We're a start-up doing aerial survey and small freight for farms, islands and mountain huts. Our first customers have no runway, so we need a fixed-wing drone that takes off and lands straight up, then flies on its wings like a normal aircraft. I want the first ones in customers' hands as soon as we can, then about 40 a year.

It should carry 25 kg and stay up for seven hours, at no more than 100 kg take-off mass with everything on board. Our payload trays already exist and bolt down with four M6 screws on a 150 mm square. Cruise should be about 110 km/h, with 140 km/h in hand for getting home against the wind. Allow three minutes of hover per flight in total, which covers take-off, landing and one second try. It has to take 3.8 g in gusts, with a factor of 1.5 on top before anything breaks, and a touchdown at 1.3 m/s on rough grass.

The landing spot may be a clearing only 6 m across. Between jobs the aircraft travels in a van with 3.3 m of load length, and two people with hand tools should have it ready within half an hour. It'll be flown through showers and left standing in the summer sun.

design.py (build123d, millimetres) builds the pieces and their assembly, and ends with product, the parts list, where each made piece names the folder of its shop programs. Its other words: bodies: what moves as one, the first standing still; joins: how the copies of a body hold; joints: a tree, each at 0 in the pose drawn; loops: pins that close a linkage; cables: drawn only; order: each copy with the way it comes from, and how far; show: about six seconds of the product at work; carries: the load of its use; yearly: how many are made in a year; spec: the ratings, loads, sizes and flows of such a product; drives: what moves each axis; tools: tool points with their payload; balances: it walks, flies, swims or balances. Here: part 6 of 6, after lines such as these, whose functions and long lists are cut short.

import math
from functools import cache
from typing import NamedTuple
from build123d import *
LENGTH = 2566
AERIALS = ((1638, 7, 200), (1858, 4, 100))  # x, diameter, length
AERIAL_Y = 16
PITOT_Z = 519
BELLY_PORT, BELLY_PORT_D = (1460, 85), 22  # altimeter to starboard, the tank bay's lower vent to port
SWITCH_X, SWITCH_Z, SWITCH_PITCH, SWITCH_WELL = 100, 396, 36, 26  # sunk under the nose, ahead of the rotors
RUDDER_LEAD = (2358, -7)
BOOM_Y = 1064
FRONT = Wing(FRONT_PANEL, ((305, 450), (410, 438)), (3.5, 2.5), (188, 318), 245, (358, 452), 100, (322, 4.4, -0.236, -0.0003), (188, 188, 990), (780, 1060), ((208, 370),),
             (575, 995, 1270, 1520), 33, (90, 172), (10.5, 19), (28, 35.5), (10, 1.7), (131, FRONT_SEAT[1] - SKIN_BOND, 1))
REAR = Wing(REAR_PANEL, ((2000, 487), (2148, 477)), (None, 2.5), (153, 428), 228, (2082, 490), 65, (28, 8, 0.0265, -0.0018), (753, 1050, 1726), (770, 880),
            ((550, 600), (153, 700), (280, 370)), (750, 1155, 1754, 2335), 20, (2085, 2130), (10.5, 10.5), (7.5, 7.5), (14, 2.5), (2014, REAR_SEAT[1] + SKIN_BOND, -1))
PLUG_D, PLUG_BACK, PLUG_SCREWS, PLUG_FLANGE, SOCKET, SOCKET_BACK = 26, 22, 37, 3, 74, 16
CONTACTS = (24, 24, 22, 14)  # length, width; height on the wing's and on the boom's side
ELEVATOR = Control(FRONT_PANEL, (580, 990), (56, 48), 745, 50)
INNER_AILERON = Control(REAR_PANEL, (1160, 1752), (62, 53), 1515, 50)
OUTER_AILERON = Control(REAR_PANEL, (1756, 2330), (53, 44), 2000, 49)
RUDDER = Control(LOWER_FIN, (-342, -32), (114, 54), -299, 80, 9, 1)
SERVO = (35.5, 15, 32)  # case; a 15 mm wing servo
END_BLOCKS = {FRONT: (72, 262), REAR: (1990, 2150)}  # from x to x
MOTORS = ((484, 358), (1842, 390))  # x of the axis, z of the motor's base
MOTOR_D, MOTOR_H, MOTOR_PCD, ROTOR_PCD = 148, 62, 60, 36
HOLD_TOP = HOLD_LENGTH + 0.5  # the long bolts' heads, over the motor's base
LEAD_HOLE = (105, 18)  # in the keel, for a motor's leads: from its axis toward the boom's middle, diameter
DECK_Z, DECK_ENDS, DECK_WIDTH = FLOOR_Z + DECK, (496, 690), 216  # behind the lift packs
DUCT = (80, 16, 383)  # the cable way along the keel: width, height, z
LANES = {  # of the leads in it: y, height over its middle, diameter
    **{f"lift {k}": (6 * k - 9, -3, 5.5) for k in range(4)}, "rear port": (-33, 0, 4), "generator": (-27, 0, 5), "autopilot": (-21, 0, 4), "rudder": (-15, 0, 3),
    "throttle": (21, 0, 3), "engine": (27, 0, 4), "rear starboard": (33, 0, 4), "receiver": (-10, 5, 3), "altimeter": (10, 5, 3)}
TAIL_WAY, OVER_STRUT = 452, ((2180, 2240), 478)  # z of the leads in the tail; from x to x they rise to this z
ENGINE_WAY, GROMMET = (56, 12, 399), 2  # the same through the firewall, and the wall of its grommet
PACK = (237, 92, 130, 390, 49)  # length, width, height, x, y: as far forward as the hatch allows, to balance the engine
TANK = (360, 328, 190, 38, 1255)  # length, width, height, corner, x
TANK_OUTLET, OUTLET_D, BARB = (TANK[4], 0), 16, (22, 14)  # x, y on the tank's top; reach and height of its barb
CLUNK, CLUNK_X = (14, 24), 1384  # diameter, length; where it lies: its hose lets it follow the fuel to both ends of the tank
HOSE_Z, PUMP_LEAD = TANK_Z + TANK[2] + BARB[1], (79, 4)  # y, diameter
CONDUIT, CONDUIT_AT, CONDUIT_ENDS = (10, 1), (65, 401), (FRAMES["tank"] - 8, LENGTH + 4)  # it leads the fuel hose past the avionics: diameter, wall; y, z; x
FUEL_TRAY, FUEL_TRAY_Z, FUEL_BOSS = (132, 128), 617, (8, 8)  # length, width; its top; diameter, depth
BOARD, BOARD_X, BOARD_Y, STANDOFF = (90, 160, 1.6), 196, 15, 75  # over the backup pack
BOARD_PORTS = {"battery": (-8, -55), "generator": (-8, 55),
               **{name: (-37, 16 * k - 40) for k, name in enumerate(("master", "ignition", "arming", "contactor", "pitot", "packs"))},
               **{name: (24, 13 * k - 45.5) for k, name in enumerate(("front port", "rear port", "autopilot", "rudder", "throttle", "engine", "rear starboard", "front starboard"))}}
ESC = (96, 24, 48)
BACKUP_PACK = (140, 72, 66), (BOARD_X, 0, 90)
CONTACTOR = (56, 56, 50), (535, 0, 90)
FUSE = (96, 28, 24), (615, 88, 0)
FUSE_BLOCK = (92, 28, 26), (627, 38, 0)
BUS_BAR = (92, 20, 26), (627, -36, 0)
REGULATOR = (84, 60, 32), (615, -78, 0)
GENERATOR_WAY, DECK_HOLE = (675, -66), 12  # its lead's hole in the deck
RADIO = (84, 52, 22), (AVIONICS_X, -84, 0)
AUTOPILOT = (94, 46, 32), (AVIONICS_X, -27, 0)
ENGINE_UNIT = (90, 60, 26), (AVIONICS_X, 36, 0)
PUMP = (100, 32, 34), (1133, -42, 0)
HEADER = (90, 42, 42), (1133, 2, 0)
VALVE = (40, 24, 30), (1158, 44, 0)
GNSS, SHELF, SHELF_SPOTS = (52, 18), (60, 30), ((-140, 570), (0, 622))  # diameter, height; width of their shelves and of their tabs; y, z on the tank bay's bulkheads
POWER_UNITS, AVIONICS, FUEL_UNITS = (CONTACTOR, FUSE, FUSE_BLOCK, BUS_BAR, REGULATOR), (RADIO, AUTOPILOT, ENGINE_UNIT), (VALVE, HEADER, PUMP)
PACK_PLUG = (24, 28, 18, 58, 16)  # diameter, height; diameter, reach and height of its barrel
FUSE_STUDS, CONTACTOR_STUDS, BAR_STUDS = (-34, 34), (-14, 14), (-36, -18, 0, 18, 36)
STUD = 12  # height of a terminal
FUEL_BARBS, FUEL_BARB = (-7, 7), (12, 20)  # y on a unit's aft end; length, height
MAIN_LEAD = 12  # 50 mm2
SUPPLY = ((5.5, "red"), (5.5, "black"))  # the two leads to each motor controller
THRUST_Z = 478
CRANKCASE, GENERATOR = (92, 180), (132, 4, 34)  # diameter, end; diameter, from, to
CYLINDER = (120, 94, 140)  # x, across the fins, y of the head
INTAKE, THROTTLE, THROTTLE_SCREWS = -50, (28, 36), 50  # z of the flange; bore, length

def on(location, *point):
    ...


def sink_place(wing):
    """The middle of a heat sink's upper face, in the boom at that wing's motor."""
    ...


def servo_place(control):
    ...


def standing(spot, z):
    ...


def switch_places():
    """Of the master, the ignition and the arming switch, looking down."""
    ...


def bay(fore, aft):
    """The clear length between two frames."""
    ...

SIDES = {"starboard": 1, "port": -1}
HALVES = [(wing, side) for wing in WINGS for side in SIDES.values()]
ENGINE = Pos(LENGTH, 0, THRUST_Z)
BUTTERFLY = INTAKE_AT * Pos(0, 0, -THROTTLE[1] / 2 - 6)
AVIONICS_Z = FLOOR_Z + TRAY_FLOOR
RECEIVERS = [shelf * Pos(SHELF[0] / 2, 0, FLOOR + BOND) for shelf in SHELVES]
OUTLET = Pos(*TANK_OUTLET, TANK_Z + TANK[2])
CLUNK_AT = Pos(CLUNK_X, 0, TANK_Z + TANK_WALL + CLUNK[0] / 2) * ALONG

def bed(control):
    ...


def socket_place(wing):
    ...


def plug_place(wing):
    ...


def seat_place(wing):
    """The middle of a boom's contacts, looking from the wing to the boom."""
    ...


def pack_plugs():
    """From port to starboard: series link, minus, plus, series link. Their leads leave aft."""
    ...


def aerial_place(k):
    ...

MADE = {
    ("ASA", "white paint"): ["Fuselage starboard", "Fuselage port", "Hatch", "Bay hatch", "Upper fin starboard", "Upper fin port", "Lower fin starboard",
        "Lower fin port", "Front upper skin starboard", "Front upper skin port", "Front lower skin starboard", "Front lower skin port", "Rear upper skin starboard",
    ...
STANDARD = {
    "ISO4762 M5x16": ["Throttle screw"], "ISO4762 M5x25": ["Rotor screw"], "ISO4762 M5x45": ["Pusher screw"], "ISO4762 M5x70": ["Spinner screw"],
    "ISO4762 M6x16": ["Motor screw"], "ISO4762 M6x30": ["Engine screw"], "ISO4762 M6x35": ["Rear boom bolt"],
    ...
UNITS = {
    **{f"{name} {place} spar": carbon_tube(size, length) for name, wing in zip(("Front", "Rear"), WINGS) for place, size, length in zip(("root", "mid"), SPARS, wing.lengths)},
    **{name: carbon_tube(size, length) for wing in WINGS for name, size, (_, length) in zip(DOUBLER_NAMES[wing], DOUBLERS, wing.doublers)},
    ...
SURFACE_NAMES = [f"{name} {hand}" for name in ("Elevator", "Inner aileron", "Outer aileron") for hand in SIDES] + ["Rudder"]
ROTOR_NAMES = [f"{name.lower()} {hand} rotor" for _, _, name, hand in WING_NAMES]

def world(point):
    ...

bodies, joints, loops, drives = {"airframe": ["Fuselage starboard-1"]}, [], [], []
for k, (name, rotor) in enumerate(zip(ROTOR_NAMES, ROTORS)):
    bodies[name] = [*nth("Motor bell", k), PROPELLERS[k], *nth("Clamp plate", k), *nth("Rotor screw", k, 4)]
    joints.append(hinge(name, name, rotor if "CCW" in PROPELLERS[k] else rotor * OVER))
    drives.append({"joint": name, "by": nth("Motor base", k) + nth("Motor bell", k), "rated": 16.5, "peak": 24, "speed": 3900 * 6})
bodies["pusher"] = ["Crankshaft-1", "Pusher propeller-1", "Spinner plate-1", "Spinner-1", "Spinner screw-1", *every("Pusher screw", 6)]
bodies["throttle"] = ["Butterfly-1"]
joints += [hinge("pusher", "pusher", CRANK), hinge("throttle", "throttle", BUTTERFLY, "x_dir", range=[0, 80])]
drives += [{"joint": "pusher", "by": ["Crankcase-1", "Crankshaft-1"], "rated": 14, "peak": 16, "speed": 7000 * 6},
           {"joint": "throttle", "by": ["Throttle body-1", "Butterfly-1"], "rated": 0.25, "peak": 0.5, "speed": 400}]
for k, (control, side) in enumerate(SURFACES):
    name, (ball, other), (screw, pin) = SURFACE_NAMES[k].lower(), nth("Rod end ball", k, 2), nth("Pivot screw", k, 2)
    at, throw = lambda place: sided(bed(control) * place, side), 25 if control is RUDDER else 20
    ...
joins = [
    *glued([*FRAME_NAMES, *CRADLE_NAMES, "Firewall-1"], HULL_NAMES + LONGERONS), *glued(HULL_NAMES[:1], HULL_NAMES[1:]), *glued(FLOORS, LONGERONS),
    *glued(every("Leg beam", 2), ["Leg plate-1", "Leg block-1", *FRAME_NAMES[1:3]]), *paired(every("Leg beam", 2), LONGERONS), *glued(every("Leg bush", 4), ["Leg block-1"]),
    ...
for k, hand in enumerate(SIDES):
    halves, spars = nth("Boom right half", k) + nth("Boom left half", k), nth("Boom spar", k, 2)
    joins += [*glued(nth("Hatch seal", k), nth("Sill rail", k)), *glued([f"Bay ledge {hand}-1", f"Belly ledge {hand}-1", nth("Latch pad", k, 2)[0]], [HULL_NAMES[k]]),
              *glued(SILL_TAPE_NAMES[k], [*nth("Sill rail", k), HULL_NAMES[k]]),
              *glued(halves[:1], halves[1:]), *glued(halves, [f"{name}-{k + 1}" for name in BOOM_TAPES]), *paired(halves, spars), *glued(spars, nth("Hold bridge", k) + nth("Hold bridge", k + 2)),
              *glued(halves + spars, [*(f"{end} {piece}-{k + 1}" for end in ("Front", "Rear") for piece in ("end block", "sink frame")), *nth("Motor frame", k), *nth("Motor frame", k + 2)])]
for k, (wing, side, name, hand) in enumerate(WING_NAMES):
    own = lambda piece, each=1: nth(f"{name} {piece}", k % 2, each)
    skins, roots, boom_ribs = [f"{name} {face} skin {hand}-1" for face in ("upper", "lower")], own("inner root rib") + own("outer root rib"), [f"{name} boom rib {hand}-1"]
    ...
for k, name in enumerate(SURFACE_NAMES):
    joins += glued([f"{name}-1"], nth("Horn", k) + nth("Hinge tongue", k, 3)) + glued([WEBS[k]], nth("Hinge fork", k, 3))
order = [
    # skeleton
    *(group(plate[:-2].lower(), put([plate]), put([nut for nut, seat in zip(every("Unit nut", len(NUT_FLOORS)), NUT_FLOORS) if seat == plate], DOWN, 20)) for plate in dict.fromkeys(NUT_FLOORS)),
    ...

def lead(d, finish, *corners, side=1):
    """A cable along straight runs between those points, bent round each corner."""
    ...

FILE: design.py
def wing_leads(wing, side):
    """From the wing's plug to the boom's contacts and to the servos."""
    inside = lambda *points: [on(wing.panel.at, *point) for point in points]
    x, y, z = on(plug_place(wing), 0, 0, -12)
    start = lambda dx, dz: [(x + dx, y, z + dz), (x + dx, wing.sleeve[1] + 22, z + dz - 5.5 * (wing is FRONT))]
    seat = lambda dx, dy, dz: Vector(seat_place(wing).position) + (dx, dy, dz)
    servo = lambda control, reach: [on(bed(control) * servo_place(control), -8, -4 - SERVO[2] - run, 0) for run in (reach, 0)]
    if wing is FRONT:
        lanes = [[*start(dx, dz), *inside((215 + lane, 560, 4 + lift), (176 + lane, 700, 4 + lift), (156 + lane, 790, 4 + lift), (146 + dx, 990, 4.5)), seat(dx, -2, -40), seat(dx, 0, -CONTACTS[2])]
                 for dx, dz, lane, lift in ((-6, -3, 0, -3), (6, -3, 0, 3), (0, 3, 5, 0))]
        servos = [[*start(0, 7), *inside((250, 560, 4)), *servo(ELEVATOR, 30)]]
    else:
        lanes = [[*start(dx, dz), *inside((72 + dx, 474, 28.5), (12 + dx, 530, 28.5), (12 + dx, 620, 6), (14 + dx, 980, 0)), seat(dx, -40, 15), seat(dx, -CONTACTS[1] / 2, 15)]
                 for dx, dz in ((-6, -3), (6, -3), (0, 3))]
        servos = [[*start(dx, 7), *inside((107 + dx, 700, 4), (107 + dx, 1200, 4), *over), *servo(control, 40)]
                  for dx, control, over in ((-3, INNER_AILERON, []), (3, OUTER_AILERON, [(108, 1440, 12), (110, 1560, 12), (108, 1720, 4), (108, 1800, 4)]))]
    return [lead(d, colour, *points, side=side) for (d, colour), points in zip([*SUPPLY, *[(3, "grey")] * 3], lanes + servos)]


def boom_leads(wing, side):
    """From the boom's contacts to the controller, and on through the keel to the motor. Their plugs are made through the controller's bay."""
    (x, z, way), (motor_x, base) = wing.contacts, MOTORS[wing is REAR]
    point = lambda x, y, z: (x, BOOM_Y + y, z)
    near = lambda run, y, up: point(*on(sink_place(wing), -way * run, y, up))
    level, face = max(z, base + HOLD_TOP + 16), ESC[0] / 2
    supply = [lead(d, colour, point(x + way * CONTACTS[0] / 2, y, z + way * up), point(END_BLOCKS[wing][way > 0] + way * 20, y, z + way * up), point(motor_x - way * 50, y, level + way * (up - 5)),
                   point(motor_x + way * 70, y, level + way * (up - 5)), near(face + 30, 0.8 * y, 38 + way * (up - 5)), near(face, 0.8 * y, 38 + way * (up - 5)), side=side)
              for (d, colour), (y, up) in zip([*SUPPLY, (3, "grey")], ((9.8, 4.6), (-9.8, 4.6), (9.8, 9.6)))]
    return supply + [lead(d, "black", near(face, y, 20 - out), near(118 - out, y, 20 - out), point(motor_x + way * (LEAD_HOLE[0] + out), y, base - 5.5 - out),
                          point(motor_x + way * (MOTOR_D - 1) / 2, y, base - 5.5 - out), side=side) for d, y, out in ((4.5, -5, 0), (4.5, 0, 0), (4.5, 5, 0), (2, 2.5, 4))]


def port(name, height=515):
    """A plug on the power board, and the corner above it."""
    x, y = BOARD_PORTS[name]
    return [(BOARD_X + x, y, AVIONICS_Z + STANDOFF + 9), (BOARD_X + x, y, height)]


def behind_board(name, z):
    """From a plug down behind the board, and through the front spar frame's window."""
    y = BOARD_PORTS[name][1]
    return [*port(name), (248, y, 515), (248, y, z), (285, y, z)]


def to_deck(name, height, y):
    """Over the other plugs, down behind the board, and along a longeron, under joiners and packs, to the power deck."""
    return [*port(name, height), (248, y, height), (248, y, 420), (DECK_ENDS[0] - 20, y, 420)]


def into_duct(name):
    """On between the leg beams, under the joiners."""
    return [*behind_board(name, 418), (385, LANES[name][0], 418), in_duct(name, 445)]


def in_duct(name, x):
    return x, LANES[name][0], DUCT[2] + LANES[name][1]


def riser(name, height):
    """Up from the duct through the avionics floor."""
    return [in_duct(name, 1577), (1577, LANES[name][0], height)]


def to_tail(name, y):
    """Up from the duct behind the avionics floor."""
    return [in_duct(name, 1790), (1920, y, TAIL_WAY)]


def over_strut(y):
    (fore, aft), z = OVER_STRUT
    return [(fore, y, TAIL_WAY), (aft, y, z)]


def to_engine(y, slot):
    return [*over_strut(y), (2470, slot, TAIL_WAY), (2520, slot, ENGINE_WAY[2])]


def on_unit(unit, x, y, z):
    return on(standing(unit[1], DECK_Z if unit in POWER_UNITS else FUEL_TRAY_Z if unit in FUEL_UNITS else AVIONICS_Z), x, y, z)


def top_of(unit, x, y, rise):
    """A plug on a unit, and the corner above it."""
    return [on_unit(unit, x, y, unit[0][2] + up) for up in (0, rise)]


def stud(unit, x):
    return Vector(on_unit(unit, x, 0, unit[0][2] + STUD - 4))


def from_pack(k, run):
    """The end of a pack's plug, and a corner behind it."""
    return [on(pack_plugs()[k], -PACK_PLUG[3] - x, 0, PACK_PLUG[4]) for x in (0, run)]


def from_barb(unit, k, x):
    """A barb on a fuel unit, and a corner behind it."""
    end = on_unit(unit, unit[0][0] / 2 + FUEL_BARB[0], FUEL_BARBS[k], FUEL_BARB[1])
    return [end, (x, *end[1:])]


def fuel_lines():
    """Clunk, outlet, valve, header tank, pump, and one length of hose through the conduit to the injector. Their bights let the door draw out."""
    barb, over, (y, z), (lead_y, lead_d) = on(OUTLET, BARB[0], 0, BARB[1]), FUEL_TRAY_Z + FUEL_BARB[1], CONDUIT_AT, PUMP_LEAD
    clunk, behind = on(CLUNK_AT, 0, 0, -CLUNK[1] / 2), TANK[4] + TANK[0] / 2 + 10
    return [
        lead(6, "yellow", clunk, (TANK[4], 0, clunk[2]), on(OUTLET, 0, 0, -BARB[1])),
        lead(6, "yellow", barb, (1367, 0, HOSE_Z), *from_barb(VALVE, 0, 1367)[::-1]),
        lead(6, "yellow", *from_barb(VALVE, 1, 1215), (1260, 51, over + 12), (1260, 9, over + 12), *from_barb(HEADER, 1, 1215)[::-1]),
        lead(6, "yellow", *from_barb(HEADER, 0, 1215), (1260, -5, over + 12), (1260, -49, over + 12), *from_barb(PUMP, 0, 1215)[::-1]),
        lead(7, "yellow", *from_barb(PUMP, 1, 1280), (1340, -105, HOSE_Z), (behind, -60, HOSE_Z + 10), (behind, 105, HOSE_Z + 10), (behind, 125, z), (1515, y, z),
             (LENGTH + 14, y, z), (LENGTH + 50, 18, ENGINE_WAY[2]), (BUTTERFLY.position.X - 11, 18, ENGINE_WAY[2])),
        lead(2, "green", on(OUTLET, 0, -5, BARB[1]), (TANK[4], -20, HOSE_Z), (1350, -20, HOSE_Z), (1350, -30, 668), *top_of(PUMP, 40, 8, 12)[::-1]),
        lead(lead_d, "blue", *top_of(ENGINE_UNIT, -10, 10, 30), (1580, lead_y, 480), (1580, lead_y, HOSE_Z), (1500, lead_y, HOSE_Z), (1400, lead_y, 648), (1350, -80, 655), (1280, 70, 668),
             *top_of(PUMP, 20, 0, 20)[::-1]),
        lead(3, "blue", *top_of(PUMP, -10, 0, 20), *top_of(VALVE, 0, 0, 24)[::-1])]


def lift_leads():
    """The 89 V circuit. In the duct its leads lie plus, minus, minus, plus, so that their fields cancel."""
    leads = []
    for k, (wing, side) in enumerate(HALVES):
        x, y, z = on(socket_place(wing), 0, 0, -SOCKET_BACK)
        for bar, (d, colour), way in zip((FUSE_BLOCK, BUS_BAR), SUPPLY, (1, -1)):
            start, end = stud(bar, BAR_STUDS[k + 1]), (x + 5 * way, side * y, z - 3)
            down, lane, low = in_duct(f"lift {(3 + side * (2 + way)) // 2}", start.X + 4 * way)
            rise = end[0] + 60 * (wing is FRONT)  # behind the legs' plate
            leads.append(lead(d, colour, start, (start.X, way * 13, start.Z), (down, lane, low), (rise, lane, low), (end[0], lane, end[2]), end))
    link = [[tip, bend, Vector(bend) + (50, 0, -20)] for tip, bend in (from_pack(0, 35), from_pack(3, 35))]
    return leads + [
        lead(MAIN_LEAD, "red", *link[0], *link[1][::-1]),
        lead(MAIN_LEAD, "red", *from_pack(2, 125), stud(FUSE, FUSE_STUDS[1])),
        lead(MAIN_LEAD, "red", stud(FUSE, FUSE_STUDS[0]), (CONTACTOR[1][0], 80, stud(CONTACTOR, 0).Z), stud(CONTACTOR, CONTACTOR_STUDS[1])),
        lead(MAIN_LEAD, "red", stud(CONTACTOR, CONTACTOR_STUDS[0]), stud(CONTACTOR, CONTACTOR_STUDS[0]) + (34, 14, 0), stud(FUSE_BLOCK, BAR_STUDS[0])),
        lead(MAIN_LEAD, "black", *from_pack(1, 125), stud(BUS_BAR, BAR_STUDS[0])),
        lead(2, "black", stud(BUS_BAR, BAR_STUDS[-1]), stud(BUS_BAR, BAR_STUDS[-1]) + (-6, -8, 12), *top_of(REGULATOR, 34, 16, 14)[::-1])]


def fuselage_leads():
    leads = []
    for wing, side in HALVES:
        x, y, z = on(socket_place(wing), 0, 0, -SOCKET_BACK)
        name, end = f"{'front' if wing is FRONT else 'rear'} {'starboard' if side > 0 else 'port'}", (x, side * y, z + 5)
        leads.append(lead(4, "grey", *([*behind_board(name, 430), (325, side * 45, 430), (x, side * 45, end[2])] if wing is FRONT else
                                       [*into_duct(name), *to_tail(name, side * 31), (x, side * 31, TAIL_WAY), (x, side * 31, end[2])]), end))
    throttle, coil = BUTTERFLY.position, ENGINE.position + Vector(CYLINDER[0], 22, CRANKCASE[0] / 2 + 16)
    (fore_x, fore_y, fore_z), (aft_x, _, aft_z) = (on(receiver, 0, 0, 7) for receiver in RECEIVERS)
    face, generator_z = PACK[3] + PACK[0] / 2, DECK_Z + 17
    return leads + [
        # from the power board
        lead(5, "red", *port("battery"), (BOARD_X, -96, 515), (BOARD_X, -96, 455), on_unit(BACKUP_PACK, -BACKUP_PACK[0][0] / 2, 0, 47)),
        lead(5, "red", *to_deck("generator", 540, -68), on_unit(REGULATOR, -REGULATOR[0][0] / 2, 10, 12)),
        *(lead(3, "blue", *port(name, 510), (SWITCH_X, place.position.Y, 500), on(place, 0, 0, -30)) for name, place in zip(("master", "ignition", "arming"), switch_places())),
        lead(3, "blue", *to_deck("contactor", 528, -58), *(on_unit(CONTACTOR, 0, CONTACTOR[0][1] / 2 + run, 20) for run in (16, 0))),
        lead(3, "grey", *port("pitot", PITOT_Z), (110, 0, PITOT_Z), (78, 0, PITOT_Z)),
        lead(3, "grey", *to_deck("packs", 548, 62), on_unit(FUSE, -15, -FUSE[0][1] / 2 - 12, 14), on_unit(FUSE, 0, -FUSE[0][1] / 2, 14)),
        *(lead(3, "grey", *top_of(FUSE, 4 * side, -8, 40), (face + 30, 10 * side, 520), (face, 10 * side, 520)) for side in SIDES.values()),
        lead(4, "grey", *into_duct("autopilot"), *riser("autopilot", 462), *top_of(AUTOPILOT, -36, 6, 22)[::-1]),
        lead(4, "blue", *into_duct("engine"), *riser("engine", 456), *top_of(ENGINE_UNIT, -30, -9, 22)[::-1]),
        lead(3, "grey", *into_duct("rudder"), *to_tail("rudder", -14), *over_strut(-14), (*RUDDER_LEAD, TAIL_WAY),
             *(on(bed(RUDDER) * servo_place(RUDDER), -8, -4 - SERVO[2] - run, 0) for run in (28, 0))),
        lead(3, "grey", *into_duct("throttle"), *to_tail("throttle", 14), *to_engine(14, 0), (throttle.X - THROTTLE[0] / 2 - 43, 0, ENGINE_WAY[2])),
        # from the autopilot
        lead(3, "grey", *top_of(AUTOPILOT, -10, -14, 18), *top_of(RADIO, -10, 0, 28)[::-1]),
        lead(3, "grey", *top_of(AUTOPILOT, -20, 18, 30), *riser("altimeter", 470)[::-1], in_duct("altimeter", 1520), (BELLY_PORT[0], BELLY_PORT[1] - 8, DUCT[2] + 3)),
        lead(3, "grey", *top_of(AUTOPILOT, -26, 14, 24), *riser("receiver", 464)[::-1], in_duct("receiver", 1028), (1028, -10, 425), (1056, -60, 470), (1056, fore_y, 550),
             (fore_x - 44, fore_y, 550), (fore_x - 44, fore_y, fore_z), (fore_x - GNSS[0] / 2, fore_y, fore_z)),
        lead(3, "grey", *top_of(AUTOPILOT, -30, -14, 34), (1560, -42, 474), (1560, -42, aft_z), (aft_x - 14, -21, aft_z)),
        *(lead(3, "black", *top_of(RADIO, 10 + 20 * k, 0, 52 + 5 * k), (1570, 4 - 6 * k, 482 + 5 * k), (1570, 4 - 6 * k, 396), (x - 30, AERIAL_Y, 396), (x, AERIAL_Y, 396),
               on(aerial_place(k), 0, 0, 9)) for k, (x, _, _) in enumerate(AERIALS)),
        # engine
        lead(5, "black", *top_of(ENGINE_UNIT, 30, -20, 28), (1830, -19, 462), (1940, -19, TAIL_WAY), *to_engine(-19, -12), (LENGTH + 56, -12, ENGINE_WAY[2]), (LENGTH + 56, -12, THRUST_Z - 44)),
        lead(5, "black", on_unit(REGULATOR, REGULATOR[0][0] / 2, 12, 17), (*GENERATOR_WAY, generator_z), (*GENERATOR_WAY, DUCT[2]), in_duct("generator", GENERATOR_WAY[0]),
             *to_tail("generator", -25), *to_engine(-25, -19), (LENGTH + 22, -19, ENGINE_WAY[2]), (LENGTH + 28, -19, THRUST_Z - 63)),
        *(lead(5, "black", coil, (coil.X, CYLINDER[2] + 18, coil.Z), (coil.X, CYLINDER[2] + 18, THRUST_Z + 9), side=side) for side in SIDES.values())]


swing = lambda angle: {name.lower(): angle * (-1 if "aileron port" in name else 1) for name in SURFACE_NAMES}
spin = lambda turns: dict.fromkeys(ROTOR_NAMES, 360 * turns)

product = {
    "name": "Hybrid VTOL drone",
    "yearly": 40,
    "pieces": {
        **{name: {"folder": name.lower().replace(" ", "_"), "material": material, "finish": finish} for (material, finish), names in MADE.items() for name in names},
        "Rudder tray": {"folder": "servo_tray_starboard", "material": "PA12", "finish": "black paint"},
        **{name: {"bought": size} for size, names in STANDARD.items() for name in names},
        **UNITS},
    "bodies": bodies,
    "joins": joins,
    "joints": joints,
    "loops": loops,
    "drives": drives,
    "tools": [{"on": "Payload floor-1", "at": world((sum(bay("payload", "hatch")) / 2, 0, AVIONICS_Z)), "payload_kg": 25}],
    "balances": True,  # it flies; on the ground it stands on its legs and the lower fin
    # 89 V (101 V when charged), 255 A in hover, 520 A for seconds: two lift packs on keyed plugs, whose series link is the service disconnect and whose sockets also
    #   take the charger; 500 A fuse with its sensor, contactor, fuse block and bus bar on 50 mm2; from a 150 A fuse each, 10 mm2 (64 A, 130 A for seconds) through a
    #   wing's plug and a boom's contacts (150 A) to each motor controller (120 V, 150 A), and three phases to its motor, with a thin lead for the Hall index.
    #   Its minus meets the 12.8 V ground at one point, from the bus bar to the regulator.
    # 12.8 V, 17 A peak: backup pack through the master switch's transistors, and generator through its regulator, to the power board. From there two fused branches
    #   to each wing, one for its servos (1.7 A each) and one for the isolated side of its motor controller (50 mA), and one each to rudder and throttle, on latching plugs.
    #   Each pin-out on the board has a series or pin count of its own.
    # Stop circuits, each over two poles side by side: the arming switch feeds the contactor's coil and stops the rotors; the ignition switch feeds the engine
    #   controller with its ignition, injector, fuel pump and fuel valve, which shuts without current. The engine is started with the rotors dead.
    # 5.3 V, twice 3 A: one regulator on the pack's side feeds only the autopilot's first input; one on the generator's side feeds its second input and, over a resettable
    #   fuse each, the pitot sensor and the packs' and the fuse's sensors. The autopilot changes over by itself, and feeds radio, satellite receivers and altimeter.
    #   The supply cores of its long lead are 22 AWG, and leave it 5 V under load.
    # Two CAN buses at 250 kbit/s, each ended by 60 ohm at its star point on the board: one for the motor controllers, one for all else.
    # The yellow lines are fuel hoses, clipped on their barbs, and the green lead earths the tank's outlet.
    # Each lead of the low-voltage rails is one sheath over its supply, return and signal cores, and current crosses each pair of contact blocks
    "cables": [*lift_leads(), *fuselage_leads(), *fuel_lines(), *(cable for wing, side in HALVES for cable in wing_leads(wing, side) + boom_leads(wing, side))],
    "order": order,
    "show": [{"move": spin(3), "seconds": 1.5, "steady": True},
             {"move": {**spin(6), "pusher": 720, "throttle": 60, **swing(18)}, "seconds": 1.5, "steady": True},
             {"move": {**spin(7), "pusher": 1800, "throttle": 80, **swing(-18)}, "seconds": 1.5, "steady": True},
             {"move": {"pusher": 2880, "throttle": 30, **swing(0)}, "seconds": 1.5, "steady": True}],
    # Fully laden, the rotors lift 267 N each on average, at 3140 rpm with 15.1 N m (87 A); 400 N with 22.6 N m (130 A) and 415 N at full speed.
    # The aircraft balances ahead of its neutral point at any fuel level, with or without payload.
    "carries": [{"on": ["Payload floor-1"], "newtons": 250}],
    "spec": {"size": [5100, 2925, 922], "grams": 60000, "volts": 89},
}
